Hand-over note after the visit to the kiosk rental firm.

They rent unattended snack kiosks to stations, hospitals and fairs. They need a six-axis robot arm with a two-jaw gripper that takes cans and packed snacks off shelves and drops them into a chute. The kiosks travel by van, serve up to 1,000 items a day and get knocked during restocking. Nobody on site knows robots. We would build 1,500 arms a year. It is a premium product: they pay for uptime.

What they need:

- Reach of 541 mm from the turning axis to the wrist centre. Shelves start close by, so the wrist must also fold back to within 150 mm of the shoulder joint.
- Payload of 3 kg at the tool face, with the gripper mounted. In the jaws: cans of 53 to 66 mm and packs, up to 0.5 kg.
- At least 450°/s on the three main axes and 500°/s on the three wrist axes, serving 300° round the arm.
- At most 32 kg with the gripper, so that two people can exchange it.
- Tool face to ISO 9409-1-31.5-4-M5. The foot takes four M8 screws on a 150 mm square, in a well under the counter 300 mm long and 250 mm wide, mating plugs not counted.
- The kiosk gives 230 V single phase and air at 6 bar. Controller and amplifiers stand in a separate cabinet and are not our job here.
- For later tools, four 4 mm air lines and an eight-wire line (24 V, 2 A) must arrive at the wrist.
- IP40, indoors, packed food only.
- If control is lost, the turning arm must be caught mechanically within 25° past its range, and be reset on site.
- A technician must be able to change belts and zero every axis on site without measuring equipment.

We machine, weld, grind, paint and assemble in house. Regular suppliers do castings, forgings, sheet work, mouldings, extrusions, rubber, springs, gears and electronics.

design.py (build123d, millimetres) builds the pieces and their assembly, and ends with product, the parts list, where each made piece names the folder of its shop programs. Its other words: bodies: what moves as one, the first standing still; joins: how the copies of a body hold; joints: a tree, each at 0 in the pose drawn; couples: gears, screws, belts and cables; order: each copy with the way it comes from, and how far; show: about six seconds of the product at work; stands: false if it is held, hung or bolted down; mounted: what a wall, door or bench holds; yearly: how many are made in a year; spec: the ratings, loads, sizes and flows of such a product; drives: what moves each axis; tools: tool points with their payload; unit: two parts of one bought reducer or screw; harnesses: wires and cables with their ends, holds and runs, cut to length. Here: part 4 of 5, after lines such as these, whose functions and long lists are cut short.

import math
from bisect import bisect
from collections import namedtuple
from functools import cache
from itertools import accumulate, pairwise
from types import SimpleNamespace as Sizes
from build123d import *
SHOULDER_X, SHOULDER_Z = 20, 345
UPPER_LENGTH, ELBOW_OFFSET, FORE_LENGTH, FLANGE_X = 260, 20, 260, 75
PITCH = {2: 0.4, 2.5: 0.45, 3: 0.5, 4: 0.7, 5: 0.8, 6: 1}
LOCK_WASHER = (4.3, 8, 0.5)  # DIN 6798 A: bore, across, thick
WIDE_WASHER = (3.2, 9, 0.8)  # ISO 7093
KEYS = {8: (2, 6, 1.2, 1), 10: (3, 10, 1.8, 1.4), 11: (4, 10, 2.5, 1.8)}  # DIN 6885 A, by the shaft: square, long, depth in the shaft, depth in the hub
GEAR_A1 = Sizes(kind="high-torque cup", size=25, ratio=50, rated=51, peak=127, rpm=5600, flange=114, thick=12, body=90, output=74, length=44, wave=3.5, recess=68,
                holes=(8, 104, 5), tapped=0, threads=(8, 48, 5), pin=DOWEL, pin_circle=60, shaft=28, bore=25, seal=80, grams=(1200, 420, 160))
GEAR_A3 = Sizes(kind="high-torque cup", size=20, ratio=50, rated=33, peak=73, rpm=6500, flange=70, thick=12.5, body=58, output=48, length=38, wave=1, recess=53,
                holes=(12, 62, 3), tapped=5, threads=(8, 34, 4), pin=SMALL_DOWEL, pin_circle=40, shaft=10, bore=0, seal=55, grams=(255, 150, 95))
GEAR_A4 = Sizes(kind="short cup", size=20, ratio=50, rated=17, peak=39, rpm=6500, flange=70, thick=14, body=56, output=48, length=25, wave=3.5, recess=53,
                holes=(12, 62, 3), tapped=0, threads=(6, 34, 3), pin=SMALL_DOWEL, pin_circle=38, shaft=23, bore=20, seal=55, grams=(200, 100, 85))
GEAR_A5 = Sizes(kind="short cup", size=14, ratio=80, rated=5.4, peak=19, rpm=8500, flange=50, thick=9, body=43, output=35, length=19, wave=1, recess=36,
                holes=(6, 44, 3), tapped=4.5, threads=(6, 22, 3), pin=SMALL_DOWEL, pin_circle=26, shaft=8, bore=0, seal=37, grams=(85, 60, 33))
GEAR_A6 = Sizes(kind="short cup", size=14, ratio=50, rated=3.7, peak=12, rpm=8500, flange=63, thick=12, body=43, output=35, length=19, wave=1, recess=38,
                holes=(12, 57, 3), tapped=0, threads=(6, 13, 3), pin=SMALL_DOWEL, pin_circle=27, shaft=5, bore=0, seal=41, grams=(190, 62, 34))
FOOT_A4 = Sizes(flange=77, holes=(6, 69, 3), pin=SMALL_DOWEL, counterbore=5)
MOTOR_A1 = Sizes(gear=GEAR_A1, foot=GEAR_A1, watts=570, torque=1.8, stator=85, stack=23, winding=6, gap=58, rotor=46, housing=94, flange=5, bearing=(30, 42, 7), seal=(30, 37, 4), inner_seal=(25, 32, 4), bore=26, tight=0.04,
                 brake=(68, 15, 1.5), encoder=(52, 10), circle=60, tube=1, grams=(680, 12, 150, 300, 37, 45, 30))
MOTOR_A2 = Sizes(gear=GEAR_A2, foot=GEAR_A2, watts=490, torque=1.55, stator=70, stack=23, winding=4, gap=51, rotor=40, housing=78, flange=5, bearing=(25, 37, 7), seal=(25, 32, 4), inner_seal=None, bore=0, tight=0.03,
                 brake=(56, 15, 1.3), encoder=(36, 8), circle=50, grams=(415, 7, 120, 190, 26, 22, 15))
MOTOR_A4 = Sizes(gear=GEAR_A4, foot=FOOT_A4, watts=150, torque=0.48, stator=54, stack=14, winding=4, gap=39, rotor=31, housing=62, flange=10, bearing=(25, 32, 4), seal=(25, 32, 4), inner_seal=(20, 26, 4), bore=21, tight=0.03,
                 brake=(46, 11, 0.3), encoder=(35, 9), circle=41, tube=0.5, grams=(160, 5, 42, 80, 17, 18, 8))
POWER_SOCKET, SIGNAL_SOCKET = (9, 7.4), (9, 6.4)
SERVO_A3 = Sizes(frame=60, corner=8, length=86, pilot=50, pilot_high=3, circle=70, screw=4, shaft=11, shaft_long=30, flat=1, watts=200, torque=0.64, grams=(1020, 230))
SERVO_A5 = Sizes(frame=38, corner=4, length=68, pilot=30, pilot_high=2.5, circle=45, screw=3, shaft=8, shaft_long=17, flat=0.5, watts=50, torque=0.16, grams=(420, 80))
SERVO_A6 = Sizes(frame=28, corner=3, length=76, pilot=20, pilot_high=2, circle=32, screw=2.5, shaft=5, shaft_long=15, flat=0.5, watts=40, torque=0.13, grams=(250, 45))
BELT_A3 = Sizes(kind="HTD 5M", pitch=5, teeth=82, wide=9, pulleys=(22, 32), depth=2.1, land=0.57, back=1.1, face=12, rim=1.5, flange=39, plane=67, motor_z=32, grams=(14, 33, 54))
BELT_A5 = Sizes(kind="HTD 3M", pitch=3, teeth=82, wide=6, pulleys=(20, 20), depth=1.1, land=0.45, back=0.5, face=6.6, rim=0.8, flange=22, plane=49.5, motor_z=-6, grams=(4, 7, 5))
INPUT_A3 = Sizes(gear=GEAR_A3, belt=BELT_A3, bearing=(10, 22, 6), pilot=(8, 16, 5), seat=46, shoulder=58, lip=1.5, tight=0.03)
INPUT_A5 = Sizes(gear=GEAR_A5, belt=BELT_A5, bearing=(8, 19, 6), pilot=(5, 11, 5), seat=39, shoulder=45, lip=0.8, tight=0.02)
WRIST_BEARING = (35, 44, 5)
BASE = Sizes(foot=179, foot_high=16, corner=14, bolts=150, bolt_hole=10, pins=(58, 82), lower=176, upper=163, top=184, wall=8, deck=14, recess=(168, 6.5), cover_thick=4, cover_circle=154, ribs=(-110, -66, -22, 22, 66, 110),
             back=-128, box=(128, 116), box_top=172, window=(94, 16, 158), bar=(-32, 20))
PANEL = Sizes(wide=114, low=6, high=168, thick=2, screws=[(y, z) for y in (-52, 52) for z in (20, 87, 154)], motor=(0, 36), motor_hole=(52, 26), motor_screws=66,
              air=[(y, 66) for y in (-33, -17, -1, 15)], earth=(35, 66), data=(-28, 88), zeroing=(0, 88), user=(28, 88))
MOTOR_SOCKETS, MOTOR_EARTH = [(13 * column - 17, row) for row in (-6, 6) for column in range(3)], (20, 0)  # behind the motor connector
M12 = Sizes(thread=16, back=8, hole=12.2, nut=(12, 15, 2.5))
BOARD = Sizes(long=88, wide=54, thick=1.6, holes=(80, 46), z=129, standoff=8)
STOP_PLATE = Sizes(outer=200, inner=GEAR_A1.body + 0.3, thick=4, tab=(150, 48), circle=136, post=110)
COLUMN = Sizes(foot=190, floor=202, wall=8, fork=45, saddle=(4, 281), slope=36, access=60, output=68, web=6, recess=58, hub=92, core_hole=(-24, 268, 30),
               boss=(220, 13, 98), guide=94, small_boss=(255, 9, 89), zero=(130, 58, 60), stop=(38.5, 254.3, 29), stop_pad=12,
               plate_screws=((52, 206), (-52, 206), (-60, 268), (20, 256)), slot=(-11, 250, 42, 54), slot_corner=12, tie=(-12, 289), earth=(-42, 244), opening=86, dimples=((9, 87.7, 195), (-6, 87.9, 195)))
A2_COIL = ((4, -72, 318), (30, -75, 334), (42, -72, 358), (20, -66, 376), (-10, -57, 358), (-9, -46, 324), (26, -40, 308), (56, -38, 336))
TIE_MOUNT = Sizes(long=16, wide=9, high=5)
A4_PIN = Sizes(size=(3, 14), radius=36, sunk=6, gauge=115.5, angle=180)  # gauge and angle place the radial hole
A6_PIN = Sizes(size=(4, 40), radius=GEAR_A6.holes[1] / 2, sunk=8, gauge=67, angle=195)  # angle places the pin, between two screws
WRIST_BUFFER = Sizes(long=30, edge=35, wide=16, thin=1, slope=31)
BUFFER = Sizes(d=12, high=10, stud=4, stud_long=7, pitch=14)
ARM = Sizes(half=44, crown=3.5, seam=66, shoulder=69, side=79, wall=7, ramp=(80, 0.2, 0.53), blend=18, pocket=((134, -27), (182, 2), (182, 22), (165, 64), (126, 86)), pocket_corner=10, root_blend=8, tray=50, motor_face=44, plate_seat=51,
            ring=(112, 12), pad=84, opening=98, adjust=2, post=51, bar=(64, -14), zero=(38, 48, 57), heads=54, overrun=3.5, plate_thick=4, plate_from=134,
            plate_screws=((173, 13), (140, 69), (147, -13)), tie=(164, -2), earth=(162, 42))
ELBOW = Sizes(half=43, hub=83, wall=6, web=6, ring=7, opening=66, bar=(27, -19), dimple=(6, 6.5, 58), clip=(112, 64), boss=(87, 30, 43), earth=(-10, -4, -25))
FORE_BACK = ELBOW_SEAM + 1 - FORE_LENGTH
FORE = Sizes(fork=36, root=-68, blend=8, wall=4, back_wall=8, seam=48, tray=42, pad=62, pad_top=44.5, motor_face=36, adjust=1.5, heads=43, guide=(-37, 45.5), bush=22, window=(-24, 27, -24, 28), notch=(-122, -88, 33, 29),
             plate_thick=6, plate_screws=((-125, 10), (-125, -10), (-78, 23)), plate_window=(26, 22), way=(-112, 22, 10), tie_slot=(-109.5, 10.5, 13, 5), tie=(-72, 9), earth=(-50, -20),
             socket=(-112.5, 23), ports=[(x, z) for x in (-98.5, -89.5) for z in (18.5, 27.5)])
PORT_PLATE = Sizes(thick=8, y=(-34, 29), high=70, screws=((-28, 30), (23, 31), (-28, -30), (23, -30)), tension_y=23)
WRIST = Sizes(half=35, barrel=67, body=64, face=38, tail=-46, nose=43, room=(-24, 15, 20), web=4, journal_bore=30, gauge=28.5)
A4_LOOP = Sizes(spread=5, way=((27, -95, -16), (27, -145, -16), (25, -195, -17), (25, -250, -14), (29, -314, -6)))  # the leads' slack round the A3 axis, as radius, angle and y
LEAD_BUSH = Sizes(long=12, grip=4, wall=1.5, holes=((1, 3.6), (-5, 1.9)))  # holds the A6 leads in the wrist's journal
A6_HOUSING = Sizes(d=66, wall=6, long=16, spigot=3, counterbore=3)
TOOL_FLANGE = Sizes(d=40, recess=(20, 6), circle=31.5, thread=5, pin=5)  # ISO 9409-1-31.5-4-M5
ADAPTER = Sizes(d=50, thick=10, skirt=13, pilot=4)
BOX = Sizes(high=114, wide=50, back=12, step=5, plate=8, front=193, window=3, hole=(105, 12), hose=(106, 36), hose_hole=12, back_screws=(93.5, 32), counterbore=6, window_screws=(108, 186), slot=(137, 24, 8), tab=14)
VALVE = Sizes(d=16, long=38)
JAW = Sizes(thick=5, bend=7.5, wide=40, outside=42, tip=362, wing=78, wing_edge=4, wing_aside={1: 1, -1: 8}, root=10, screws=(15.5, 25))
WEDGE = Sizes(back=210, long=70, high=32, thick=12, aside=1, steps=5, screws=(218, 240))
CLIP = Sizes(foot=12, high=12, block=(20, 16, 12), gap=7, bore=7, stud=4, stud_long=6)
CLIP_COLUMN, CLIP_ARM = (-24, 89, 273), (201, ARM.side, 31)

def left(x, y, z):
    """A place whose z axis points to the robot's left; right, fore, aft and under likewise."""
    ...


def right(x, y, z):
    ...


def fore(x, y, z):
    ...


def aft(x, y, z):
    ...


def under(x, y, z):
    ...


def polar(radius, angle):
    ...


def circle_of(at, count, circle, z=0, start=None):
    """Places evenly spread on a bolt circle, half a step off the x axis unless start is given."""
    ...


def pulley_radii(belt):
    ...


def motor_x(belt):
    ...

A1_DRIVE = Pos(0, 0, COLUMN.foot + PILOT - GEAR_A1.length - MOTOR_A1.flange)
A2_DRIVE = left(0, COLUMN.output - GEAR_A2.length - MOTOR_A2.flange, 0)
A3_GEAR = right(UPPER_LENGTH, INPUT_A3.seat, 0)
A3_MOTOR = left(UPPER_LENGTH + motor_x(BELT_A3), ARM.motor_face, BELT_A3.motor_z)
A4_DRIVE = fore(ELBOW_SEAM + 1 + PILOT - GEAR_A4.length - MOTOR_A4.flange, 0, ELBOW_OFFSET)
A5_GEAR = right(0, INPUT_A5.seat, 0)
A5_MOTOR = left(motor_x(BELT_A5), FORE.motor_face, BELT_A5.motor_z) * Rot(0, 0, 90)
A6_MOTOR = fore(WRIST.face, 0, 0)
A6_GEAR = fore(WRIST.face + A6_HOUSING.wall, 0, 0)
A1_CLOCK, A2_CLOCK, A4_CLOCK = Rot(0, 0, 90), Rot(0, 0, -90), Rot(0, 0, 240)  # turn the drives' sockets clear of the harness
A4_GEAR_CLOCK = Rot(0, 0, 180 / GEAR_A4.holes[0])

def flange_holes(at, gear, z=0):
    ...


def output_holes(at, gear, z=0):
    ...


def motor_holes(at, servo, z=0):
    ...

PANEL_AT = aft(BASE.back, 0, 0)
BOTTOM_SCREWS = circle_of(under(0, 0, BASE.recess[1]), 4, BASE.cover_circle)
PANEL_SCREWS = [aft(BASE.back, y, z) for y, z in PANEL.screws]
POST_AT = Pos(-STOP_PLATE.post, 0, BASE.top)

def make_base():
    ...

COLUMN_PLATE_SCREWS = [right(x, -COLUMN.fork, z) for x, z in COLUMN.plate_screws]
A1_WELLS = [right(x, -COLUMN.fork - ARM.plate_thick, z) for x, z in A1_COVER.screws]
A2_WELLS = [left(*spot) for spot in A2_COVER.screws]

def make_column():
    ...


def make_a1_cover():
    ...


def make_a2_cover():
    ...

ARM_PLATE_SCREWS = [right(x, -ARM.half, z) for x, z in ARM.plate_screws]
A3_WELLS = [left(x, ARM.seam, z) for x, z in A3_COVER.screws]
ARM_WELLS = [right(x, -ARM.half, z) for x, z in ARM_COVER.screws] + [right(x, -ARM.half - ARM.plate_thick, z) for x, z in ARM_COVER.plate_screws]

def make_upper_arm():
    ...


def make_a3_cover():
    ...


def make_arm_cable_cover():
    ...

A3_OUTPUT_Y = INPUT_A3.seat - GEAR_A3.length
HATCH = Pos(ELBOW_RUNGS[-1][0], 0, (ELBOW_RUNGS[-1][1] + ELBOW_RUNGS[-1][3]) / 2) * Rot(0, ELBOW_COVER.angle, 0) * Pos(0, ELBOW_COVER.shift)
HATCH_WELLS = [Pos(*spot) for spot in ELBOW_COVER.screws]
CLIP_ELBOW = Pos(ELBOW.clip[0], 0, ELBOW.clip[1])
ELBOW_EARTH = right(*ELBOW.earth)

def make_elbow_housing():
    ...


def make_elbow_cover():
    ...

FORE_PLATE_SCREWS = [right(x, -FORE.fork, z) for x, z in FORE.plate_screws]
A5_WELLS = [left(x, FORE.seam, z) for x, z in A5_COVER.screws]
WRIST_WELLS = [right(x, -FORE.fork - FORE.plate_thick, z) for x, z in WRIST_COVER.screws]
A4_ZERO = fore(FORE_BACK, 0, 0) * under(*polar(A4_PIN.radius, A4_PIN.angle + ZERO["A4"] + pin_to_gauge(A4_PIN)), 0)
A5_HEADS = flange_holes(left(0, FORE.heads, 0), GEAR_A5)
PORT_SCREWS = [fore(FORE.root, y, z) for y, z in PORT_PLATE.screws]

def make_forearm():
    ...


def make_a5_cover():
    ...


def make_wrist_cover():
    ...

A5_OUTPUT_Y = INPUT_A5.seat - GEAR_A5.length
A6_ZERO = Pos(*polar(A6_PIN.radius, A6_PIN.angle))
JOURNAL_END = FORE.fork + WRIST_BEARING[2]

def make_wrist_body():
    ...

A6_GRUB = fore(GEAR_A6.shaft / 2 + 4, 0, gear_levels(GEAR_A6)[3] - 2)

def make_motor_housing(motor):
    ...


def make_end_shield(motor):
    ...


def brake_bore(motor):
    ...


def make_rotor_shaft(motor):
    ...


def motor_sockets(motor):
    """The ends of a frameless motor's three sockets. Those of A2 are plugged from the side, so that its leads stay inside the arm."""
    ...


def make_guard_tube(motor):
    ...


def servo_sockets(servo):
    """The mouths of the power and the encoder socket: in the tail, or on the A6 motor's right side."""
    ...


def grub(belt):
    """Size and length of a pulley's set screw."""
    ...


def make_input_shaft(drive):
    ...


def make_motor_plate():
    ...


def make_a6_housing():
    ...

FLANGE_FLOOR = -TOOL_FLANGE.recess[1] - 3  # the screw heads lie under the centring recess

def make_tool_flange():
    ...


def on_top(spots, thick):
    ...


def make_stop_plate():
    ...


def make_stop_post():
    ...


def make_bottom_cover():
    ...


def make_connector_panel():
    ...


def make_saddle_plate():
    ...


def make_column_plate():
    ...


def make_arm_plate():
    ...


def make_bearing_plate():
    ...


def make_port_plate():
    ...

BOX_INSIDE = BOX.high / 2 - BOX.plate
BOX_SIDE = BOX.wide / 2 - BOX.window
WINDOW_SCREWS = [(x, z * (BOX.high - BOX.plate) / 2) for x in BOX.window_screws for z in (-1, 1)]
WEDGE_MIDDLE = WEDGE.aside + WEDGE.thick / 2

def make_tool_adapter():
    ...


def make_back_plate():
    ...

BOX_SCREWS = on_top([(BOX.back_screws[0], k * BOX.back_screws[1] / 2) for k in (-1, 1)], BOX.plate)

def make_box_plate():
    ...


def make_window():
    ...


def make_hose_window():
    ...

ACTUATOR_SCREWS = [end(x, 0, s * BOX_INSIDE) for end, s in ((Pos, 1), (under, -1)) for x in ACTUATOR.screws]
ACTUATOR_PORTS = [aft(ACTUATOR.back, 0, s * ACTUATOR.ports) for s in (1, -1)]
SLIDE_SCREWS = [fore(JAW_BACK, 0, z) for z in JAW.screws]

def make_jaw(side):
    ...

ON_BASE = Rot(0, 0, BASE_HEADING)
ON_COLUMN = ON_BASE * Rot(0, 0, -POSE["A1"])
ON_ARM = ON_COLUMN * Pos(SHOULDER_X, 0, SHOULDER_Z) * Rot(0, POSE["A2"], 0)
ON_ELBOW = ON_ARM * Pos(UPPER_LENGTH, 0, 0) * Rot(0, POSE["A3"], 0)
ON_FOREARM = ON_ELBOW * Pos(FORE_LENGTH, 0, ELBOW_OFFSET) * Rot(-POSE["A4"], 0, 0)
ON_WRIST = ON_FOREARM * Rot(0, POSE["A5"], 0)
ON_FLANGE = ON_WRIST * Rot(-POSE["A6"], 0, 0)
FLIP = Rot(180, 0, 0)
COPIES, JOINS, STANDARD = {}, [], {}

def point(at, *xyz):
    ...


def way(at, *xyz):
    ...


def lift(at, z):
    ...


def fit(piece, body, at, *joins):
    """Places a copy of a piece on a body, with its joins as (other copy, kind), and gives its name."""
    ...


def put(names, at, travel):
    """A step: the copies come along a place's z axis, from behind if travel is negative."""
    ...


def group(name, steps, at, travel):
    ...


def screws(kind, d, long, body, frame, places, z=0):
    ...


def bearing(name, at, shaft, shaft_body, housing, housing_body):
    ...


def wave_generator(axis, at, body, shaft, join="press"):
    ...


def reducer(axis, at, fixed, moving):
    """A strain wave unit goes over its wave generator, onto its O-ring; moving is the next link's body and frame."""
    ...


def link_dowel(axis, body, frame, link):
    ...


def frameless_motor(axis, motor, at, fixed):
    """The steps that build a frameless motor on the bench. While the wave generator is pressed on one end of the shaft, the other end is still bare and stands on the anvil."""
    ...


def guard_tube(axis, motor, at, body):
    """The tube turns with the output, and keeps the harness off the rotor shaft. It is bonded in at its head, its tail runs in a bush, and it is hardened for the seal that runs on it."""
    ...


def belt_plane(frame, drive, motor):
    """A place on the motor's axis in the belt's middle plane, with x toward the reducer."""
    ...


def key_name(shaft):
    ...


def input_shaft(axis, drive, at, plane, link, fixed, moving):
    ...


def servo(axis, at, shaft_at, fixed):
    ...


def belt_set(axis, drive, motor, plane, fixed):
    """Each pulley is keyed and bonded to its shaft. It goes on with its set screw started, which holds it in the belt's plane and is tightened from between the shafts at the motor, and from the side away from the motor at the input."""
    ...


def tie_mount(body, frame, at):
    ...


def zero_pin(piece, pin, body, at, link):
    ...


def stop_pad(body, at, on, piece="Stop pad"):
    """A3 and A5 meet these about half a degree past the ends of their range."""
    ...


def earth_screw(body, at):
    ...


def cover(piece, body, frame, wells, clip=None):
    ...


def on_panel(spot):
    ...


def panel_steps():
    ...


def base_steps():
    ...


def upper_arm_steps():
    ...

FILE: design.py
def elbow_steps():
    drive = ON_ELBOW * A4_DRIVE * A4_CLOCK
    gear = lift(drive, MOTOR_A4.flange) * A4_GEAR_CLOCK
    steps = [{"put": [fit("Elbow housing", "elbow", ON_ELBOW)]},
             link_dowel("A3", "elbow", ON_ELBOW, "Elbow housing-1"),
             *group("A4 motor", frameless_motor("A4", MOTOR_A4, drive, "elbow"), drive, 95),
             screws("Cap", 3, 12, "elbow", drive, flange_holes(Location(), FOOT_A4), MOTOR_A4.flange - FOOT_A4.counterbore),
             *reducer("A4", gear, "elbow", ("forearm", ON_FOREARM)),
             screws("Cap", 3, 20, "elbow", gear, flange_holes(Location(), GEAR_A4), GEAR_A4.thick),
             *guard_tube("A4", MOTOR_A4, drive, "forearm"),
             put(fit("Low clip", "elbow", ON_ELBOW * CLIPS[2]), ON_ELBOW, 20)]
    return [*group("elbow", steps, ON_ARM * A3_GEAR, 100), screws("Cap", 4, 12, "elbow", ON_ELBOW, output_holes(right(0, A3_OUTPUT_Y, 0), GEAR_A3), ELBOW.web)]


def forearm_steps():
    body, back = "forearm", ON_FOREARM * fore(FORE_BACK, 0, 0)
    link = fit("Forearm", body, ON_FOREARM)
    return [*group(body, [{"put": [link]}, link_dowel("A4", body, ON_FOREARM, link), zero_pin("Zeroing pin", A4_PIN, body, ON_FOREARM * A4_ZERO, link)], back, 30),
            screws("Cap", 3, 10, body, back, output_holes(Location(), GEAR_A4), FORE.back_wall),
            put(fit("Harness bush", body, lift(back, FORE.back_wall + 1), (link, "press")), back, 80)]


def side_plate_steps():
    """The harness is threaded right after these, while the forearm is still empty, and open at its side and front."""
    column, arm = ON_COLUMN * right(0, -COLUMN.fork, 0), ON_ARM * right(0, -ARM.half, 0)
    return [put(fit("Column plate", "column", column), column, 30), screws("Button", 4, 10, "column", ON_COLUMN, COLUMN_PLATE_SCREWS, ARM.plate_thick),
            put(fit("Arm plate", "upper arm", arm), arm, 30), screws("Button", 4, 10, "upper arm", ON_ARM, ARM_PLATE_SCREWS, ARM.plate_thick),
            *[put(fit(f"{name} edge guard", body, at * Pos(*spot), (plate, "glue")), at, 10) for name, body, at, spot, plate in
              (("A1", "column", column, COLUMN.slot[:2], "Column plate-1"), ("A2", "column", column, (SHOULDER_X, SHOULDER_Z), "Column plate-1"), ("A3", "upper arm", arm, (UPPER_LENGTH, 0), "Arm plate-1"))],
            *[step for body, at in EARTHS.items() if body != "forearm" for step in earth_screw(body, at)],
            *tie_mount("column", ON_COLUMN, TIES[0]), *tie_mount("upper arm", ON_ARM, TIES[1])]


def a5_drive_steps():
    body, gear, motor, ports = "forearm", ON_FOREARM * A5_GEAR, ON_FOREARM * A5_MOTOR, ON_FOREARM * fore(FORE.root, 0, 0)
    link, plane, tray = "Forearm-1", belt_plane(ON_FOREARM, INPUT_A5, A5_MOTOR), FORE.tray - FORE.motor_face
    port_plate = [{"put": [fit("Port plate", body, ports)]},
                  screws("Set", 4, 20, body, ON_FOREARM, [fore(motor_x(BELT_A5) + SERVO_A5.frame / 2, PORT_PLATE.tension_y, BELT_A5.motor_z)], 20),  # tensions the A5 belt
                  put(fit("Nut M4", body, ports * Pos(PORT_PLATE.tension_y, BELT_A5.motor_z, PORT_PLATE.thick)), ports, 15)]
    return [*input_shaft("A5", INPUT_A5, gear, plane, link, body, "wrist"),
            *reducer("A5", gear, body, ("wrist", ON_WRIST)),
            screws("Cap", 3, 12, body, ON_FOREARM, A5_HEADS),
            put(servo("A5", motor, lift(plane, FORE.motor_face - BELT_A5.plane), body), motor, -100),
            put([fit("Wide washer M3", body, at) for at in motor_holes(motor, SERVO_A5, tray)], motor, 20),
            screws("Cap", 3, 12, body, motor, motor_holes(Location(), SERVO_A5), tray + WIDE_WASHER[2]),
            *belt_set("A5", INPUT_A5, SERVO_A5, plane, body),
            *group("port plate", port_plate, ports, 25),
            screws("Sunk", 3, 12, body, ON_FOREARM, PORT_SCREWS, PORT_PLATE.thick),
            *[stop_pad(body, ports * Rot(0, 0, turn) * Pos(0, WRIST_BUFFER.edge, PORT_PLATE.thick), "Port plate-1", "Wrist buffer") for turn in (0, 180)]]


def wrist_steps():
    motor, gear = ON_WRIST * A6_MOTOR, ON_WRIST * A6_GEAR
    link, flange = fit("Wrist body", "wrist", ON_WRIST), fit("Tool flange", "flange", TOOL_FACE)
    drive = [{"put": [fit("A6 housing", "wrist", motor)]}, put(servo("A6", motor, motor, "wrist"), motor, -30),
             screws("Cap", 2.5, 8, "wrist", motor, motor_holes(Location(), SERVO_A6), A6_HOUSING.wall - A6_HOUSING.counterbore),
             wave_generator("A6", gear, "A6 rotor", "A6 motor rotor-1", "glue"), screws("Set", 3, 4, "A6 rotor", gear, [A6_GRUB], -SERVO_A6.flat), *reducer("A6", gear, "wrist", ("flange", ON_FLANGE))]
    # Both pins are pressed into the loose flange on the bench, so that no press force passes through the A6 reducer.
    pins = [link_dowel("A6", "flange", ON_FLANGE, flange), put(fit("Tool pin", "flange", TOOL_FACE * Pos(0, TOOL_FLANGE.circle / 2, -5), (flange, "press")), TOOL_FACE, 20)]
    return [*group("wrist", [{"put": [link]}, link_dowel("A5", "wrist", ON_WRIST, link), zero_pin("Long zeroing pin", A6_PIN, "wrist", motor * A6_ZERO, link)], ON_WRIST * A5_GEAR, 80),
            screws("Button", 3, 8, "wrist", ON_WRIST, output_holes(right(0, A5_OUTPUT_Y, 0), GEAR_A5), WRIST.web),
            *group("A6 drive", drive, motor, 90),
            screws("Stainless cap", 3, 25, "wrist", gear, flange_holes(Location(), GEAR_A6), GEAR_A6.thick),
            *group("flange", [{"put": [flange]}, *pins], TOOL_FACE, 20),
            screws("Cap", 3, 8, "flange", TOOL_FACE, output_holes(Location(), GEAR_A6), FLANGE_FLOOR)]


def wrist_support_steps():
    """The bearing plate carries the user's socket and air ports. Their leads are long enough to be plugged while it is held off, and the motors' leads are drawn through its window."""
    plate = ON_FOREARM * right(0, -FORE.fork, 0)
    socket = plate * Pos(*FORE.socket)
    support = [{"put": [fit("Bearing plate", "forearm", plate)]}, put(bearing("Wrist bearing", plate, "Wrist body-1", "wrist", "Bearing plate-1", "forearm"), plate, -20),
               put(fit("User connector", "forearm", socket), plate, -25), put(fit("User connector nut", "forearm", lift(socket, FORE.plate_thick)), plate, 20),
               put([fit("Air fitting", "forearm", plate * under(x, z, 0)) for x, z in FORE.ports], plate, -20)]
    return [*group("wrist support", support, plate, 30), screws("Button", 4, 12, "forearm", ON_FOREARM, FORE_PLATE_SCREWS, FORE.plate_thick),
            *earth_screw("forearm", EARTHS["forearm"]), *tie_mount("forearm", ON_FOREARM, TIES[2]), put(fit("Lead bush", "wrist", LEAD_BUSH_AT, ("Wrist body-1", "press")), LEAD_BUSH_AT, 20)]


def closing_steps():
    return [*group("panel", panel_steps(), ON_BASE * PANEL_AT, 50), screws("Button", 4, 8, "base", ON_BASE, PANEL_SCREWS, PANEL.thick),
            put(fit("Bottom cover", "base", ON_BASE * under(0, 0, BASE.recess[1])), ON_BASE, -20), screws("Button", 4, 12, "base", ON_BASE, BOTTOM_SCREWS, BASE.cover_thick),
            *cover("A1 cover", "column", ON_COLUMN, A1_WELLS), *cover("A2 cover", "column", ON_COLUMN, A2_WELLS, CLIPS[0]),
            put(fit("Stop sleeve", "base", ON_BASE * lift(POST_AT, STOP_PLATE.thick), ("Stop post-1", "press")), ON_BASE, 22),
            *cover("A3 cover", "upper arm", ON_ARM, A3_WELLS, CLIPS[1]), *cover("Arm cable cover", "upper arm", ON_ARM, ARM_WELLS),
            *cover("Elbow cover", "elbow", ON_ELBOW * HATCH, HATCH_WELLS),
            *cover("A5 cover", "forearm", ON_FOREARM, A5_WELLS), *cover("Wrist interface cover", "forearm", ON_FOREARM, WRIST_WELLS)]


def gripper_steps():
    body, back = "flange", lift(TOOL_FACE, ADAPTER.thick)
    ends = [ON_FLANGE * Pos(0, 0, BOX_INSIDE), ON_FLANGE * under(0, 0, -BOX_INSIDE)]
    frame = [{"put": [fit("Back plate", body, back)]}, *[step for at in ends for step in (put(fit("Box plate", body, at), at, 20), screws("Stainless", 3, 16, body, at, BOX_SCREWS))]]
    actuator = [{"put": [fit("Actuator body", body, ON_FLANGE), fit("Actuator slide", "lower jaw", ON_FLANGE), fit("Actuator slide", "upper jaw", ON_FLANGE * FLIP)]},
                put([fit("Flow control", body, ON_FLANGE * at) for at in ACTUATOR_PORTS], back, -20)]
    steps = [put(fit("Tool adapter", body, TOOL_FACE), back, 20),
             *group("gripper frame", frame, back, 20), screws("Cap", 5, 22, body, back, circle_of(Location(), 4, TOOL_FLANGE.circle), BOX.back - BOX.counterbore), *group("actuator", actuator, back, 90),
             *[screws("Sunk", 4, 16, body, ON_FLANGE, places, BOX.plate) for places in (ACTUATOR_SCREWS[:2], ACTUATOR_SCREWS[2:])]]
    for piece, jaw in (("Lower jaw", ON_FLANGE), ("Upper jaw", ON_FLANGE * FLIP)):
        wedge, facing = jaw * left(WEDGE.back, WEDGE.aside, JAW.outside - JAW.thick), jaw * under(JAW.tip - JAW.wing / 2, 0, JAW.outside - JAW.thick)
        steps += [put(fit(piece, piece.lower(), ON_FLANGE), back, 20), screws("Stainless", 4, 12, piece.lower(), jaw, SLIDE_SCREWS, JAW.thick), put(fit("Wedge", piece.lower(), wedge), wedge, 40),
                  screws("Stainless", 3, 12, piece.lower(), jaw, [Pos(x, WEDGE_MIDDLE, JAW.outside) for x in WEDGE.screws]), put(fit("Jaw facing", piece.lower(), facing, (f"{piece}-1", "glue")), facing, 10)]
    far = ON_FLANGE * right(0, -BOX_SIDE, 0)
    for piece, at in (("Hose window", far), ("Window", ON_FLANGE * left(0, BOX_SIDE, 0))):
        steps += [put(fit(piece, body, at), at, 20), screws("Stainless", 3, 8, body, at, on_top(WINDOW_SCREWS, BOX.window))]
        if at is far:
            steps.append(put(fit("Hose grommet", body, far * Pos(*BOX.hose, BOX.window), ("Hose window-1", "snap")), far, 20))
    return steps


TOOL_FACE = ON_FLANGE * fore(FLANGE_X, 0, 0)
LEAD_BUSH_AT = ON_WRIST * right(0, -JOURNAL_END, 0)
# Each link's earth screw, with x the way its wire leaves. The paint is masked there and on the side plates' seats.
EARTHS = {"column": ON_COLUMN * right(COLUMN.earth[0], -COLUMN.fork - ARM.plate_thick, COLUMN.earth[1]) * Rot(0, 0, 60),
          "upper arm": ON_ARM * right(ARM.earth[0], -ARM.half - ARM.plate_thick, ARM.earth[1]) * Rot(0, 0, -30),
          "elbow": ON_ELBOW * ELBOW_EARTH * Rot(0, 0, 10),
          "forearm": ON_FOREARM * right(FORE.earth[0], -FORE.fork - FORE.plate_thick, FORE.earth[1]) * Rot(0, 0, 70)}
BOARD_AT = ON_BASE * fore(BASE.back - PANEL.thick + BOARD.standoff, 0, BOARD.z)
CLIPS = [left(*CLIP_COLUMN) * Rot(0, 0, 205), left(*CLIP_ARM) * Rot(0, 0, -32), CLIP_ELBOW * Rot(0, 0, -90)]
TIES = [right(x, -y, z) * Rot(0, 0, turn) for (x, z), y, turn in ((COLUMN.tie, COLUMN.fork + ARM.plate_thick, 70), (ARM.tie, ARM.half + ARM.plate_thick, 0), (FORE.tie, FORE.fork + FORE.plate_thick, 0))]
ORDER = base_steps() + upper_arm_steps() + elbow_steps() + forearm_steps() + side_plate_steps() + a5_drive_steps() + wrist_steps() + wrist_support_steps() + closing_steps() + gripper_steps()

# ================================================================ wiring
# The controller stands in a cabinet of its own, with the six servo amplifiers, the brake outputs and the two-channel
# stop circuit, which takes the torque off and closes the brakes. Its fuses and current limits protect the wires below.
#   325 V link  amplifiers -> Motor connector -> U, V, W of each motor, in a cable whose braid is its earth: 3.1 A at A1, down to 0.5 A at A6
#   24 V        brake outputs -> Motor connector -> each brake: 0.35 A
#   24 V        controller -> Data connector -> fuse 0.75 A and converter on the Position board; RS-422 runs beside it
#   5 V         Position board J1 to J6, each behind a fuse of 0.35 A -> each encoder: 0.08 A, with its RS-485 pair and its screen on pin 5; J8 -> Zeroing connector
#   24 V, 2 A   user line, fused outside: User connector-2 -> User connector-1 in the well of the wrist interface cover; the kiosk leaves it unused
#   earth       Motor connector -> Earth stud -> column -> upper arm -> elbow -> forearm: AWG16; on to the A6 motor and the wrist: AWG22; 0.05 ohm in all
#   7 bar       four user hoses from the panel to the M5 ports in that well, unused too; two outer hoses from the kiosk's valve to the gripper
DATA_PINS = ["+24V", "GND", "RX+", "RX-", "TX-", "TX+"]
ZEROING_PINS = ["GAUGE_5V", "GND", "GAUGE1", "GAUGE2"]
ENCODER_PINS = ["{}_5V", "GND", "{}_SD-", "{}_SD+", "GND"]
WRIST_WIRED = "Sunk screw M3x8-3"  # the motors of A5 and A6 are plugged once the last tie mount is screwed down
COLOURS = ["red", "black", "green", "yellow", "grey", "pink", "blue", "white"]
CORES = (("1", "U", "brown"), ("2", "V", "black"), ("3", "W", "grey"))
PHASES = dict(A1=(0.34, 3.5, 3.1), A2=(0.34, 3.5, 2.7), A3=(0.25, 3.1, 1.5), A4=(0.14, 2.8, 1.2), A5=(0.08, 2.4, 0.6), A6=(0.08, 2.4, 0.5))  # mm2, the cable's diameter, amps


def end(on, by, at, **more):
    return {"on": on, "by": by, "at": point(at, 0, 0, 0), "out": way(at, 0, 0, 1), "row": way(at, 1, 0, 0), **more}


def m12_cups(on, at, count):
    """The solder cups behind a panel connector."""
    at = at * under(0, 0, -M12.back)
    return end(on, "solder", at, pins={str(k + 1): point(at, *polar(3, k * 360 / count)) for k in range(count)})


def hold(frame, at, along, **by):
    return {**by, "at": point(frame, *at), "along": way(frame, *along)}


def motor_ends(axis, frame, motor):
    """The plugs at both ends of an axis's leads. All of them pass the guard tubes, so the harness is finished and tested before it is threaded."""
    keyed, socket = {"keyed": "axis label"}, on_panel(PANEL.motor) * under(*MOTOR_SOCKETS[int(axis[1]) - 1], -14)
    ends = {f"{axis} feed": end("Motor connector-1", "Micro-Fit 2x3", socket, **keyed), f"{axis} channel": {"board": "Position board-1", "ref": f"J{axis[1]}", **keyed}}
    if not hasattr(motor, "gear"):
        at, later = servo_sockets(motor), {} if motor is SERVO_A3 else {"after": WRIST_WIRED}
        return ends | {f"{axis} power": end(f"{axis} motor-1", "Micro-Fit 2x4" if motor is SERVO_A6 else "Micro-Fit 2x3", frame * at.power, **later),
                       f"{axis} encoder": end(f"{axis} motor-1", "JST GH 5", frame * at.encoder, **later)}
    at, (power, signal) = motor_sockets(motor), [Location()] * 2 if motor.bore else (aft(-POWER_SOCKET[0] / 2, 0, -3.5), right(0, -SIGNAL_SOCKET[1] / 2, -3.5))
    return ends | {f"{axis} power": end(f"{axis} stator-1", "Micro-Fit 2x2", frame * at.power * power), f"{axis} brake": end(f"{axis} brake-1", "JST PH 2", frame * at.brake * signal),
                   f"{axis} encoder": end(f"{axis} encoder-1", "JST GH 5", frame * at.encoder * signal)}

def arm_harness():
    base, column, arm, elbow, forearm = ON_BASE, ON_COLUMN, ON_ARM, ON_ELBOW, ON_FOREARM
    ends = {"panel earth": end("Motor connector-1", "spade 4.8", on_panel(PANEL.motor) * under(*MOTOR_EARTH, -12)),
            "base earth": end("Earth stud-1", "ring M4", on_panel(PANEL.earth) * Plane((0, 0, 0), (0, 0, -1), (0.4, 1, 0)).location),
            **{f"{body} earth": end(f"Earth screw-{k}", "ring M4", at * Plane((0, 0, LOCK_WASHER[2]), (0, 0, 1), (1, 0, 0)).location) for k, (body, at) in enumerate(EARTHS.items(), 1)},
            "user in": end("User connector-2", "JST PHD 2x4", on_panel(PANEL.user) * under(0, 0, -M12.back)),
            "user out": end("User connector-1", "JST PHD 2x4", forearm * left(FORE.socket[0], M12.back - FORE.fork, FORE.socket[1]))}
    ends["forearm earth"]["after"] = WRIST_WIRED
    ends["A6 strip"] = hold(forearm, (-85, -50, 1), (1, 0, 0), by="strip", body="forearm")
    ends["A6 encoder strip"] = hold(forearm, (-76, -45, -2), (1, 0, 0), by="strip", body="forearm")
    wires = [*[["PE", f"{a} earth.1", f"{b} earth.1", "AWG16 green-yellow PTFE 600 V"] for a, b in pairwise(["panel", "base", *EARTHS])], ["PE", "forearm earth.1", "A6 power.7", "AWG22 green-yellow PTFE flex 600 V"], ["PE", "A6 strip.4", "A6 power.4", "AWG26 green-yellow PTFE 600 V"],
             *[[f"A6_{phase}", f"A6 strip.{pin}", f"A6 power.{pin}", f"AWG28 {colour} PTFE 600 V", PHASES["A6"][2]] for pin, phase, colour in CORES],
             *[[net.format("A6"), f"A6 encoder strip.{pin}", f"A6 encoder.{pin}", f"AWG30 {colour} PTFE", 0.08] for pin, (net, colour) in enumerate(zip(ENCODER_PINS, COLOURS), 1)],
             *[[f"USER{pin}", f"user in.{pin}", f"user out.{pin}", f"AWG26 {colour} PTFE 600 V", 2 if pin < 3 else 0.1] for pin, colour in enumerate(COLOURS, 1)]]
    cables = []
    drives = ((base * A1_DRIVE * A1_CLOCK, MOTOR_A1), (arm * A2_DRIVE * A2_CLOCK, MOTOR_A2), (arm * A3_MOTOR, SERVO_A3), (elbow * A4_DRIVE * A4_CLOCK, MOTOR_A4), (forearm * A5_MOTOR, SERVO_A5), (ON_WRIST * A6_MOTOR, SERVO_A6))
    for (axis, (mm2, d, amps)), drive in zip(PHASES.items(), drives):
        ends |= motor_ends(axis, *drive)
        wires += [[f"{axis}_BRAKE{pole}", f"{axis} feed.{4 + pin}", f"{axis} brake.{pin}" if f"{axis} brake" in ends else f"{axis} power.{4 + pin}", f"AWG26 {colour} PTFE 600 V", 0.35]
                  for pin, pole, colour in ((1, "+", "red"), (2, "-", "blue"))]
        cables += [{"kind": f"3x{mm2} screened PTFE robot cable, 600 V", "d": d, "from": f"{axis} feed", "to": "A6 strip" if axis == "A6" else f"{axis} power",
                    "cores": [[f"{axis}_{phase}", pin, pin, colour, amps] for pin, phase, colour in CORES] + [["PE", "4", "4", "green-yellow screen"]]},
                   {"kind": "2x2x0.05 screened twisted-pair PTFE robot cable", "d": 2.2, "from": f"{axis} channel", "to": "A6 encoder strip" if axis == "A6" else f"{axis} encoder",
                    "cores": [[net.format(axis), pin, pin, colour, 0.08] for pin, net, colour in zip("1234", ENCODER_PINS, COLOURS)] + [[ENCODER_PINS[4], "5", "5", "screen"]]}]
    for k, (spot, (x, z)) in enumerate(zip(PANEL.air, FORE.ports), 1):
        ends |= {f"air in {k}": end(f"Air bulkhead-{k}", "fitting", on_panel(spot) * under(0, 0, -12)), f"air out {k}": end(f"Air fitting-{k}", "fitting", forearm * left(x, 12 - FORE.fork, z))}
        cables.append({"kind": "TPE-E hose 4 mm, 7 bar at 100 C", "d": 4, "from": f"air in {k}", "to": f"air out {k}"})
    holds = {"base tie": hold(base, (BASE.bar[0] - 17, 0, BASE.bar[1] + 11), (1, 0, 0.15), tie="Base-1"),
             "board": hold(base, (-88, 0, 72), (0, 0, -1)),
             "column tie": hold(column * TIES[0], (7.5, 0, TIE_MOUNT.high + 8.5), (1, 0, 0), tie="Tie mount-1"),
             "neck tie": hold(arm, (ARM.bar[0], ARM.bar[1] - 13, -5), (1, 0, 0), tie="Upper arm-1"),
             "arm tie": hold(arm * TIES[1], (7.5, 0, TIE_MOUNT.high + 3.5), (1, 0, 0), tie="Tie mount-2"),
             "elbow tie": hold(elbow, (ELBOW.bar[0] - 11, -24, ELBOW.bar[1] + 6), (-1, 4, -2), tie="Elbow housing-1"),
             "hose fork": hold(forearm, (-95, 0, 23), (0, -1, 0)),
             "plate tie": hold(forearm, (FORE.way[0], -FORE.fork - FORE.plate_thick + 1, 1), (3, -4, 0), tie="Bearing plate-1", after=WRIST_WIRED),
             "wrist tie": hold(forearm * TIES[2], (7.5, 0, TIE_MOUNT.high + 3.5), (1, 0, 0), tie="Tie mount-3", after=WRIST_WIRED),
             **{f"{plug} grip": hold(LEAD_BUSH_AT, (x, 0, LEAD_BUSH.grip / 2 - LEAD_BUSH.long), (0, 0, -1), by="Lead bush-1") for plug, (x, _) in zip(("power", "encoder"), LEAD_BUSH.holes)}}

    def fan(start, axis, points, **lengths):
        return [[start, length, *points, f"{axis} {plug}"] for plug, length in lengths.items()]

    def through_a4(side, length):
        """The hoses or the cables, as one loose strand: round the elbow's inside, then side by side through the guard tube and the bush, which grips neither."""
        aside = side * A4_LOOP.spread
        loop = [point(elbow * Rot(0, -angle, 0), radius, y + aside, 0) for radius, angle, y in A4_LOOP.way]
        return ["elbow tie", length, *loop, point(elbow, 40, aside, ELBOW_OFFSET), point(forearm, FORE_BACK, aside, 0)]

    tails = {**{f"{axis} feed": 140 for axis in PHASES}, **{f"air in {k}": 135 for k in range(1, 5)}, "user in": 148, "panel earth": 120, "base earth": 148, "board": 110}  # the panel comes off with these on
    runs = [*[[name, length, "base tie"] for name, length in tails.items()],
            *[[f"{axis} channel", length, "board"] for axis, length in zip(PHASES, (68, 60, 55, 55, 60, 68))],
            *fan("base tie", "A1", [], power=88, brake=75, encoder=90),
            ["base tie", 380, point(base, -8, 0, 36), point(base, 0, 0, 76), point(base, 0, 0, 195), point(column, 4, 8, 238), point(column, -10, -40, 254), "column tie",
             378, *[point(column, *spot) for spot in A2_COIL], point(arm, -15, -36, -35), point(arm, 15, -33, -36), point(arm, 40, -29, -16), "neck tie",
             276, point(arm, 85, -30, -5), point(arm, 128, -60, -4), point(arm, 172, -65, 8), point(arm, 215, -64, 28), point(arm, 255, -62, 24), point(arm, 274, -48, 2), "elbow tie"],
            # through both guard tubes the leads lie loose and greased, without a sleeve, and fill 40% of the bore, so that each turns by itself over its whole free length
            ["neck tie", 122, point(arm, 85, -28, -10), point(arm, 128, -53, -10), "arm tie"],
            ["column tie", 75, "column earth"], ["arm tie", 62, "upper arm earth"], ["elbow tie", 32, "elbow earth"], ["wrist tie", 32, "forearm earth"],
            *fan("neck tie", "A2", [point(arm, 86, -24, 14), point(arm, 66, -28, 38)], power=150, brake=115),
            *fan("neck tie", "A2", [point(arm, 86, -24, 14), point(arm, 66, -30, 42), point(arm, 24, -36, 44)], encoder=150),
            *fan("arm tie", "A3", [point(arm, 190, -62, 16), point(arm, 162, -64, 32)], power=118, encoder=112),
            *fan("elbow tie", "A4", [point(elbow, 2, -14, -24), point(elbow, -9, -9, -12), point(elbow, 4, -8, 0)], power=110, brake=115, encoder=102),
            [*through_a4(1, 334), point(forearm, -121, 8, 7), point(forearm, -110, 18, 21), "hose fork"],
            *[["hose fork", 25, f"air out {k}"] for k in range(1, 5)],
            ["plate tie", 65, point(forearm, -117, -31, 1), point(forearm, -117, -14, 7), point(forearm, -114, -9, 18), "user out"],
            [*through_a4(-1, 302), point(forearm, -119, -18, 0), "plate tie", 52, point(forearm, -96, -50, 6), "wrist tie"],
            *fan("wrist tie", "A5", [point(forearm, -47, -49, -2), point(forearm, -60, -50, -16), point(forearm, -78, -51, -12)], power=90, encoder=85),
            # both cables of A6 are stripped before the joint, so that only fine wires cross A5; the encoder's stay twisted, and its drain wire goes on with them
            ["plate tie", 30, "A6 strip", 102, point(forearm, -24, -51, 0), "power grip", 8.5, "A6 power"],
            ["plate tie", 39, "A6 encoder strip"],
            {"via": ["A6 encoder strip", 95, point(forearm, -40, -48, -6), point(forearm, -12, -50, -10), "encoder grip", 13.5, "A6 encoder"], "cover": "twisted"}]
    return {"name": "Arm", "after": "Sunk screw M3x8-2", "ends": ends, "holds": holds, "runs": runs, "wires": wires, "cables": cables}


def panel_lead(name, spot, count, contacts, ref, nets, length):
    return {"name": f"{name} lead", "after": "Position board-1", "ends": {"panel": m12_cups(f"{name} connector-1", on_panel(spot), count), "board": {"board": "Position board-1", "ref": ref}},
            "runs": [{"via": ["panel", length, "board"], "cover": "twisted"}],
            "wires": [[net, f"panel.{contact}", f"board.{pin}", f"AWG26 {colour} PTFE", 0.2] for pin, (net, contact, colour) in enumerate(zip(nets, contacts, COLOURS), 1)]}


def gripper_hoses():
    clips = [frame * at for frame, at in zip((ON_COLUMN, ON_ARM, ON_ELBOW), CLIPS)]
    prong = (CLIP.gap + CLIP.block[0]) / 4
    holds = {name: hold(at, (prong, 0, CLIP.high), (1, 0, 0), by=f"Clip saddle-{k}") for name, at, k in zip(("column clip", "arm clip"), clips, (1, 2))}
    holds["elbow clip"] = hold(clips[2], (prong, 0, CLIP.block[2] / 2), (1, 0, 0), by="Low clip-1")
    holds["grommet"] = hold(ON_FLANGE, (BOX.hose[0], -BOX_SIDE - BOX.window / 2, BOX.hose[1]), (0, 1, 0), by="Hose grommet-1")
    ends = {f"valve {k}": end(f"Flow control-{k}", "fitting", ON_FLANGE * lift(at, VALVE.long)) for k, at in enumerate(ACTUATOR_PORTS, 1)}
    # The hoses come up through the kiosk's counter, and the slack for A1's whole range hangs in a loop under it.
    ends["kiosk"] = {"by": "open", "body": "base", "at": point(ON_COLUMN, 190, -135, 180), "out": [0, 0, -1]}
    line = ["kiosk", 640, point(ON_COLUMN, 185, -135, 90), point(ON_COLUMN, 135, -135, 50), point(ON_COLUMN, 85, -135, 90), point(ON_COLUMN, 80, -130, 205),
            point(ON_COLUMN, 64, -60, 232), point(ON_COLUMN, 59, 0, 244), point(ON_COLUMN, 47, 48, 251), point(ON_COLUMN, 17, 84, 258), "column clip",
            315, point(ON_COLUMN, -54, 100, 310), point(ON_COLUMN, -50, 100, 355), point(ON_ARM, 88, 97, -3), point(ON_ARM, 135, 93, -1), "arm clip",
            322, point(ON_ARM, 240, 94, 52), point(ON_ARM, 290, 104, 54), point(ON_ELBOW, 16, 110, 75), point(ON_ELBOW, 67, 90, 81), point(ON_ELBOW, 98, 50, 80), "elbow clip",
            520, point(ON_ELBOW, 100, -80, 72), point(ON_ELBOW, 100, -160, 100), point(ON_ELBOW, 140, -150, 165), point(ON_FLANGE, 100, -150, 60), point(ON_FLANGE, BOX.hose[0], -65, 38), "grommet"]
    return {"name": "Gripper air", "after": "Hose grommet-1", "ends": ends, "holds": holds,
            "runs": [{"via": line, "cover": "white sleeve"}, ["grommet", 42, "valve 1"], ["grommet", 74, "valve 2"]],
            "cables": [{"kind": "PU hose 3 mm, 7 bar", "d": 3, "from": "kiosk", "to": f"valve {k}"} for k in (1, 2)]}


HARNESSES = [arm_harness(), panel_lead("Data", PANEL.data, 8, (7, 5, 3, 4, 2, 1), "J7", DATA_PINS, 100),  # Y code: data on 1 to 4, supply on 5 to 8
             panel_lead("Zeroing", PANEL.zeroing, 4, (1, 3, 2, 4), "J8", ZEROING_PINS, 70),  # A code: supply on 1 and 3
             gripper_hoses()]


# ================================================================ the list of pieces
def threads(places, d, deep, pitch=None, male=False):
    return [{"male": male, "d": d, "pitch": pitch or PITCH[d], "from": point(at, 0, 0, 0), "to": point(at, 0, 0, -deep)} for at in places]


def made(material, finish, *names):
    return {name: {"folder": name.lower().replace(" ", "_"), "material": material, "finish": finish} for name in names}


def bought(name, material, finish, grams, **more):
    return {"bought": name, "material": material, "finish": finish, "grams": grams, **more}


def gear_pieces(name, gear):
    unit = f"strain wave reducer {gear.flange} x {gear.length} with crossed roller output bearing, {gear.kind} set {gear.size}, {gear.ratio} to 1, {gear.rated} N m, input {gear.rpm} rpm at most"
    return {f"{name} circular spline": bought(unit, "alloy steel", "blackened steel", gear.grams[0], threads=threads(flange_holes(Location(), gear, gear.thick) * bool(gear.tapped), gear.holes[2], gear.tapped)),
            f"{name} flexspline": bought(unit, "alloy steel", "bright steel", gear.grams[1], threads=threads(output_holes(Location(), gear, gear.length), gear.threads[2], 2 * gear.threads[2])),
            f"{name} wave generator": bought(unit, "bearing steel", "grey steel", gear.grams[2], threads=threads([A6_GRUB] * (gear is GEAR_A6), 3, 4)),
            f"{name} O-ring": {"bought": f"ORING {gear.seal}x1"}}


def bearing_pieces(name, number, sizes, grams):
    """The motors' bearings lie behind a shaft seal, so they have shields that don't rub. Clearance C3 leaves them play on their tight journals."""
    unit = "deep groove ball bearing {}-{} C3, {} x {} x {}".format(number, "2Z" if "motor" in name else "2RS", *sizes)
    return {f"{name} {side} ring": bought(unit, "bearing steel", "ground steel", grams * share) for side, share in (("inner", 0.4), ("outer", 0.6))}


def motor_pieces(axis, motor):
    winding = f"frameless AC servo motor {motor.stator} x {motor.stack}, 230 V, {motor.watts} W, {motor.torque} N m at 3000 rpm, 6000 rpm at most, {2 * motor.watts} W for 1 s from 3000 to 4500 rpm, stator vacuum-potted in epoxy and surge-tested at 4 kV"
    brake = f"spring-applied brake {motor.brake[2]} N m, 24 V, bore {brake_bore(motor)}"
    encoder = f"{'through' if motor.bore else 'blind'} hollow-shaft absolute encoder, 17 bit, battery-less multiturn, RS-485, 5 V, bore {motor.gear.shaft}"
    parts = (("stator", winding, "laminated steel and copper", "copper"), ("stator potting", winding, "epoxy resin", "black plastic"), ("magnet ring", winding, "steel with neodymium magnets", "nickel"),
             ("brake", brake, "steel", "zinc steel"), ("brake disc", brake, "steel", "grey steel"), ("encoder", encoder, "aluminium", "black plastic"), ("encoder ring", encoder, "steel", "bright steel"))
    return {**{f"{axis} {name}": bought(*entry, grams) for (name, *entry), grams in zip(parts, motor.grams)}, **gear_pieces(axis, motor.gear),
            **{f"{axis} {name} seal": bought("radial shaft seal {} x {} x {}, springless low-friction lip".format(*seal), "rubber FKM", "black rubber", 2) for name, seal in (("shaft", motor.seal), ("inner", motor.inner_seal)) if seal}}


def servo_pieces(axis, motor):
    unit = f"AC servo motor {motor.frame} mm, 230 V, {motor.watts} W, {motor.torque} N m at 3000 rpm, 8000 rpm at most, {2 * motor.watts} W for 1 s from 3000 to 6700 rpm, with shaft seal, 24 V brake and battery-less multiturn absolute encoder"
    return {f"{axis} motor": bought(unit, "aluminium and steel", "black paint", motor.grams[0], threads=threads(motor_holes(Location(), motor), motor.screw, 8)),
            f"{axis} motor rotor": bought(unit, "steel", "bright steel", motor.grams[1])}


def pulley_piece(belt, bore, form):
    k = form == "plain"
    root = pulley_radii(belt)[k] - 1
    return bought(f"{form} timing pulley {belt.kind}, {belt.pulleys[k]} teeth, {belt.wide} mm belt, bore {bore} with keyway to DIN 6885", "aluminium 6061", "aluminium", belt.grams[1 + k], threads=threads([fore(root, 0, 0)], grub(belt)[0], root - bore / 2))


def belt_piece(belt):
    return bought(f"timing belt {belt.kind}, {belt.wide} wide, endless, {belt.teeth * belt.pitch} long, {belt.teeth} teeth", "rubber", "black rubber", belt.grams[0], flexible=True)


def panel_pieces(name, unit, d, long, grams):
    return {name: bought(unit, "brass", "nickel", grams, threads=threads([Pos(0, 0, long)], d, long, 1, True)),
            f"{name} nut": bought(f"panel nut M{d} x 1", "brass", "nickel", 1.2, threads=threads([Pos(0, 0, 2.5)], d, 2.5, 1))}


WHITE = "#e6e4dc"
GRIPPER = "parallel gripper, double-acting pneumatic cylinder with rack and pinion, 2 x 20 stroke, 90 N at 6 bar"
HOSE_CLIP = "stand-off hose clip 7 mm with M4 stud"
PIECES = {
    **made("aluminium A356", "#3b3e45 paint", "Base"),
    **made("aluminium A356", f"{WHITE} paint", "Column", "Upper arm", "Elbow housing", "Forearm", "Wrist body"),
    **made("PC-ABS", f"{WHITE} plastic", "A1 cover", "A2 cover", "A3 cover", "Arm cable cover", "Elbow cover", "A5 cover", "Wrist interface cover"),
    **made("aluminium 6061-T6", "aluminium", "Port plate", "Box plate", "A4 motor housing", "A4 end shield"),
    **made("aluminium 6061-T6", "#1e2129 anodised", "A6 housing", "Tool adapter", "Back plate"),
    **made("aluminium 5052-H32", f"{WHITE} paint", "Saddle plate"),
    **made("mild steel S235", f"{WHITE} paint", "Column plate", "Arm plate"),
    **made("aluminium 6061-T6", f"{WHITE} paint", "Bearing plate"),  # spares A2 1 N m
    **made("steel C45", "bright steel", *[f"{axis} rotor shaft" for axis in ("A1", "A2", "A4")], "A3 input shaft", "A5 input shaft"),
    **made("steel C45", "blackened steel", *[f"{axis} {name}" for axis in ("A1", "A2") for name in ("motor housing", "end shield")], "Tool flange"),
    **made("structural steel S355", "#2b2e36 paint", "Stop post", "Stop plate"),
    **made("steel DC01", "zinc steel", "Connector panel", "Motor plate"),
    **made("mild steel S235", "zinc steel", "Bottom cover"),
    **made("stainless steel 420", "stainless steel", "A1 guard tube", "A4 guard tube"),
    **made("aluminium 5052-H32", "aluminium", "Lower jaw", "Upper jaw"),
    **made("acrylic", "clear", "Window", "Hose window"),
    **made("acetal (POM)", "white plastic", "Wedge"),
    **made("FR4", "green", "Position board"),
    **made("acetal (POM)", "black plastic", "A1 tube bush", "A4 tube bush"),
    **made("silicone", "#c9cacc rubber", "Jaw facing"),
    **made("rubber NBR", "#8a8c90 rubber", "Wrist buffer"),
    **motor_pieces("A1", MOTOR_A1), **motor_pieces("A2", MOTOR_A2), **motor_pieces("A4", MOTOR_A4),
    **gear_pieces("A3", GEAR_A3), **gear_pieces("A5", GEAR_A5), **gear_pieces("A6", GEAR_A6),
    **servo_pieces("A3", SERVO_A3), **servo_pieces("A5", SERVO_A5), **servo_pieces("A6", SERVO_A6),
    **bearing_pieces("A1 motor bearing", 6806, MOTOR_A1.bearing, 25), **bearing_pieces("A2 motor bearing", 6805, MOTOR_A2.bearing, 20), **bearing_pieces("A4 motor bearing", 6705, MOTOR_A4.bearing, 7),
    **bearing_pieces("A3 input bearing", 6900, INPUT_A3.bearing, 9), **bearing_pieces("A5 input bearing", 698, INPUT_A5.bearing, 7), **bearing_pieces("Wrist bearing", 6707, WRIST_BEARING, 15),
    **bearing_pieces("A3 pilot bearing", 688, INPUT_A3.pilot, 4), **bearing_pieces("A5 pilot bearing", 685, INPUT_A5.pilot, 2),
    "A3 motor pulley": pulley_piece(BELT_A3, SERVO_A3.shaft, "flanged"), "A3 input pulley": pulley_piece(BELT_A3, INPUT_A3.bearing[0], "plain"),
    "A5 motor pulley": pulley_piece(BELT_A5, SERVO_A5.shaft, "flanged"), "A5 input pulley": pulley_piece(BELT_A5, INPUT_A5.bearing[0], "plain"),
    **{key_name(shaft): bought(f"parallel key DIN 6885 A {square} x {square} x {long}", "steel C45", "bright steel", round(0.0072 * square**2 * long, 1)) for shaft, (square, long, _, _) in KEYS.items()},
    "A3 belt": belt_piece(BELT_A3), "A5 belt": belt_piece(BELT_A5),
    **panel_pieces("Data connector", "panel connector M12, Y-coded, 8 pins, 30 V", 12, M12.thread, 12), **panel_pieces("Zeroing connector", "panel connector M12, A-coded, 4 pins, 30 V", 12, M12.thread, 12),
    **panel_pieces("User connector", "panel connector M12, A-coded, 8 pins, 30 V, 2 A, with a JST PHD header behind", 12, M12.thread, 12), **panel_pieces("Air bulkhead", "push-in bulkhead union, 4 mm tube, 10 bar", 8, 12, 8),
    "Motor connector": bought("rectangular panel connector, 40 contacts, 400 V, 5 A, with six Micro-Fit headers and an earth tab behind", "zinc and PC", "grey steel", 120, threads=threads([Pos(s * PANEL.motor_screws / 2, 0) for s in (-1, 1)], 3, 6)),
    "Air fitting": bought("miniature push-in fitting M5, 4 mm tube, 10 bar", "brass", "nickel", 3, threads=threads([Location()], 5, 3, male=True)),
    "Tie mount": bought("screw-on cable tie mount", "PA6", "white plastic", 1),
    "Harness bush": bought(f"smooth push-in cable bush for a {FORE.bush} mm hole, bore 19", "PA6", "black plastic", 1),
    "Hose grommet": bought("grommet for a 12 mm hole", "rubber EPDM", "black rubber", 1),
    "Lead bush": bought("split two-hole cable bush 30 mm", "rubber NBR", "black rubber", 5),
    "A1 mouth bush": bought(f"push-on end bush for {GEAR_A1.bore} mm tube", "rubber NBR", "black rubber", 1),
    **{f"{axis} edge guard": bought("self-adhesive edge strip 4 x 1.5", "rubber EPDM", "white rubber", 1.5) for axis in ("A1", "A2", "A3")},
    "Stop sleeve": bought("polyurethane buffer sleeve 16 x 22", "rubber", "#4a4d52 rubber", 4),
    "Stop pad": bought("self-adhesive polyurethane pad 30 x 24 x 4", "rubber", "#d5d3cb rubber", 3.3),
    "Buffer": bought("polyurethane buffer 12 x 10 with M4 stud", "rubber", "#d5d3cb rubber", 3, threads=threads([Location()], BUFFER.stud, BUFFER.stud_long, male=True)),
    "Clip post": bought(HOSE_CLIP, "stainless steel", "stainless steel", 5, threads=threads([Location()], CLIP.stud, CLIP.stud_long, male=True)),
    "Clip saddle": bought(HOSE_CLIP, "PA6", "black plastic", 3),
    "Low clip": bought("hose clip 7 mm with M4 stud", "PA6", "black plastic", 3, threads=threads([Location()], CLIP.stud, CLIP.stud_long, male=True)),
    "Actuator body": bought(GRIPPER, "aluminium", "#8fa3d4 paint", 280, threads=threads(ACTUATOR_SCREWS, 4, 10) + threads(ACTUATOR_PORTS, 5, 6)),
    "Actuator slide": bought(GRIPPER, "steel", "bright steel", 60, threads=threads(SLIDE_SCREWS, 4, 8)),
    "Flow control": bought("in-line flow control valve M5, 3 mm tube, 10 bar", "PBT", "#3f86e0 plastic", 14, threads=threads([Location()], 5, 4, male=True)),
    "Standoff": {"bought": "STANDOFF M3x8"}, "Nut M4": {"bought": "ISO4032 M4"}, "Wide washer M3": bought("wide washer ISO 7093, 3.2 x 9", "steel", "zinc steel", 0.35),
    "Earth stud": {"bought": "ISO4762 M4x16"}, "Earth screw": {"bought": "ISO7380 M4x6"}, "Earth lock washer": bought("serrated lock washer DIN 6798 A 4.3", "spring steel", "zinc steel", 0.15),
    "Zeroing pin": {"bought": "ISO2338 3x14"}, "Long zeroing pin": {"bought": "ISO2338 4x40"}, "Tool pin": {"bought": "ISO2338 5x20"}, "Dowel 4x10": {"bought": "ISO2338 4x10"}, "Dowel 3x8": {"bought": "ISO2338 3x8"},
    **{name: {"bought": standard, "finish": "stainless steel" if name.startswith("Stainless") else "blackened steel"} for name, standard in STANDARD.items()},
}


def copies(piece, shape):
    return [at * shape for at in COPIES[piece]]


if __name__ == "__main__":
    assembly = Compound(children=[
        *copies("Base", make_base()),  # Base
        *copies("Column", make_column()),  # Column
        *copies("Upper arm", make_upper_arm()),  # Upper arm
        *copies("Elbow housing", make_elbow_housing()),  # Elbow housing
        *copies("Forearm", make_forearm()),  # Forearm
        *copies("Wrist body", make_wrist_body()),  # Wrist body
        *copies("A1 cover", make_a1_cover()),  # A1 cover
        *copies("A2 cover", make_a2_cover()),  # A2 cover
        *copies("A3 cover", make_a3_cover()),  # A3 cover
        *copies("Arm cable cover", make_arm_cable_cover()),  # Arm cable cover
        *copies("Elbow cover", make_elbow_cover()),  # Elbow cover
        *copies("A5 cover", make_a5_cover()),  # A5 cover
        *copies("Wrist interface cover", make_wrist_cover()),  # Wrist interface cover
        *copies("Port plate", make_port_plate()),  # Port plate
        *copies("Box plate", make_box_plate()),  # Box plate
        *copies("A6 housing", make_a6_housing()),  # A6 housing
        *copies("Tool adapter", make_tool_adapter()),  # Tool adapter
        *copies("Back plate", make_back_plate()),  # Back plate
        *copies("Saddle plate", make_saddle_plate()),  # Saddle plate
        *copies("Column plate", make_column_plate()),  # Column plate
        *copies("Arm plate", make_arm_plate()),  # Arm plate
        *copies("Bearing plate", make_bearing_plate()),  # Bearing plate
        *copies("A1 rotor shaft", make_rotor_shaft(MOTOR_A1)),  # A1 rotor shaft
        *copies("A2 rotor shaft", make_rotor_shaft(MOTOR_A2)),  # A2 rotor shaft
        *copies("A4 rotor shaft", make_rotor_shaft(MOTOR_A4)),  # A4 rotor shaft
        *copies("A3 input shaft", make_input_shaft(INPUT_A3)),  # A3 input shaft
        *copies("A5 input shaft", make_input_shaft(INPUT_A5)),  # A5 input shaft
        *copies("A1 motor housing", make_motor_housing(MOTOR_A1)),  # A1 motor housing
        *copies("A1 end shield", make_end_shield(MOTOR_A1)),  # A1 end shield
        *copies("A2 motor housing", make_motor_housing(MOTOR_A2)),  # A2 motor housing
        *copies("A2 end shield", make_end_shield(MOTOR_A2)),  # A2 end shield
        *copies("A4 motor housing", make_motor_housing(MOTOR_A4)),  # A4 motor housing
        *copies("A4 end shield", make_end_shield(MOTOR_A4)),  # A4 end shield
        *copies("Tool flange", make_tool_flange()),  # Tool flange
        *copies("Stop post", make_stop_post()),  # Stop post
        *copies("Stop plate", make_stop_plate()),  # Stop plate
        *copies("Connector panel", make_connector_panel()),  # Connector panel
        *copies("Motor plate", make_motor_plate()),  # Motor plate
        *copies("Bottom cover", make_bottom_cover()),  # Bottom cover
        *copies("A1 guard tube", make_guard_tube(MOTOR_A1)),  # A1 guard tube
        *copies("A4 guard tube", make_guard_tube(MOTOR_A4)),  # A4 guard tube
        *copies("Lower jaw", make_jaw(1)),  # Lower jaw
        *copies("Upper jaw", make_jaw(-1)),  # Upper jaw
        *copies("Window", make_window()),  # Window
        *copies("Hose window", make_hose_window()),  # Hose window
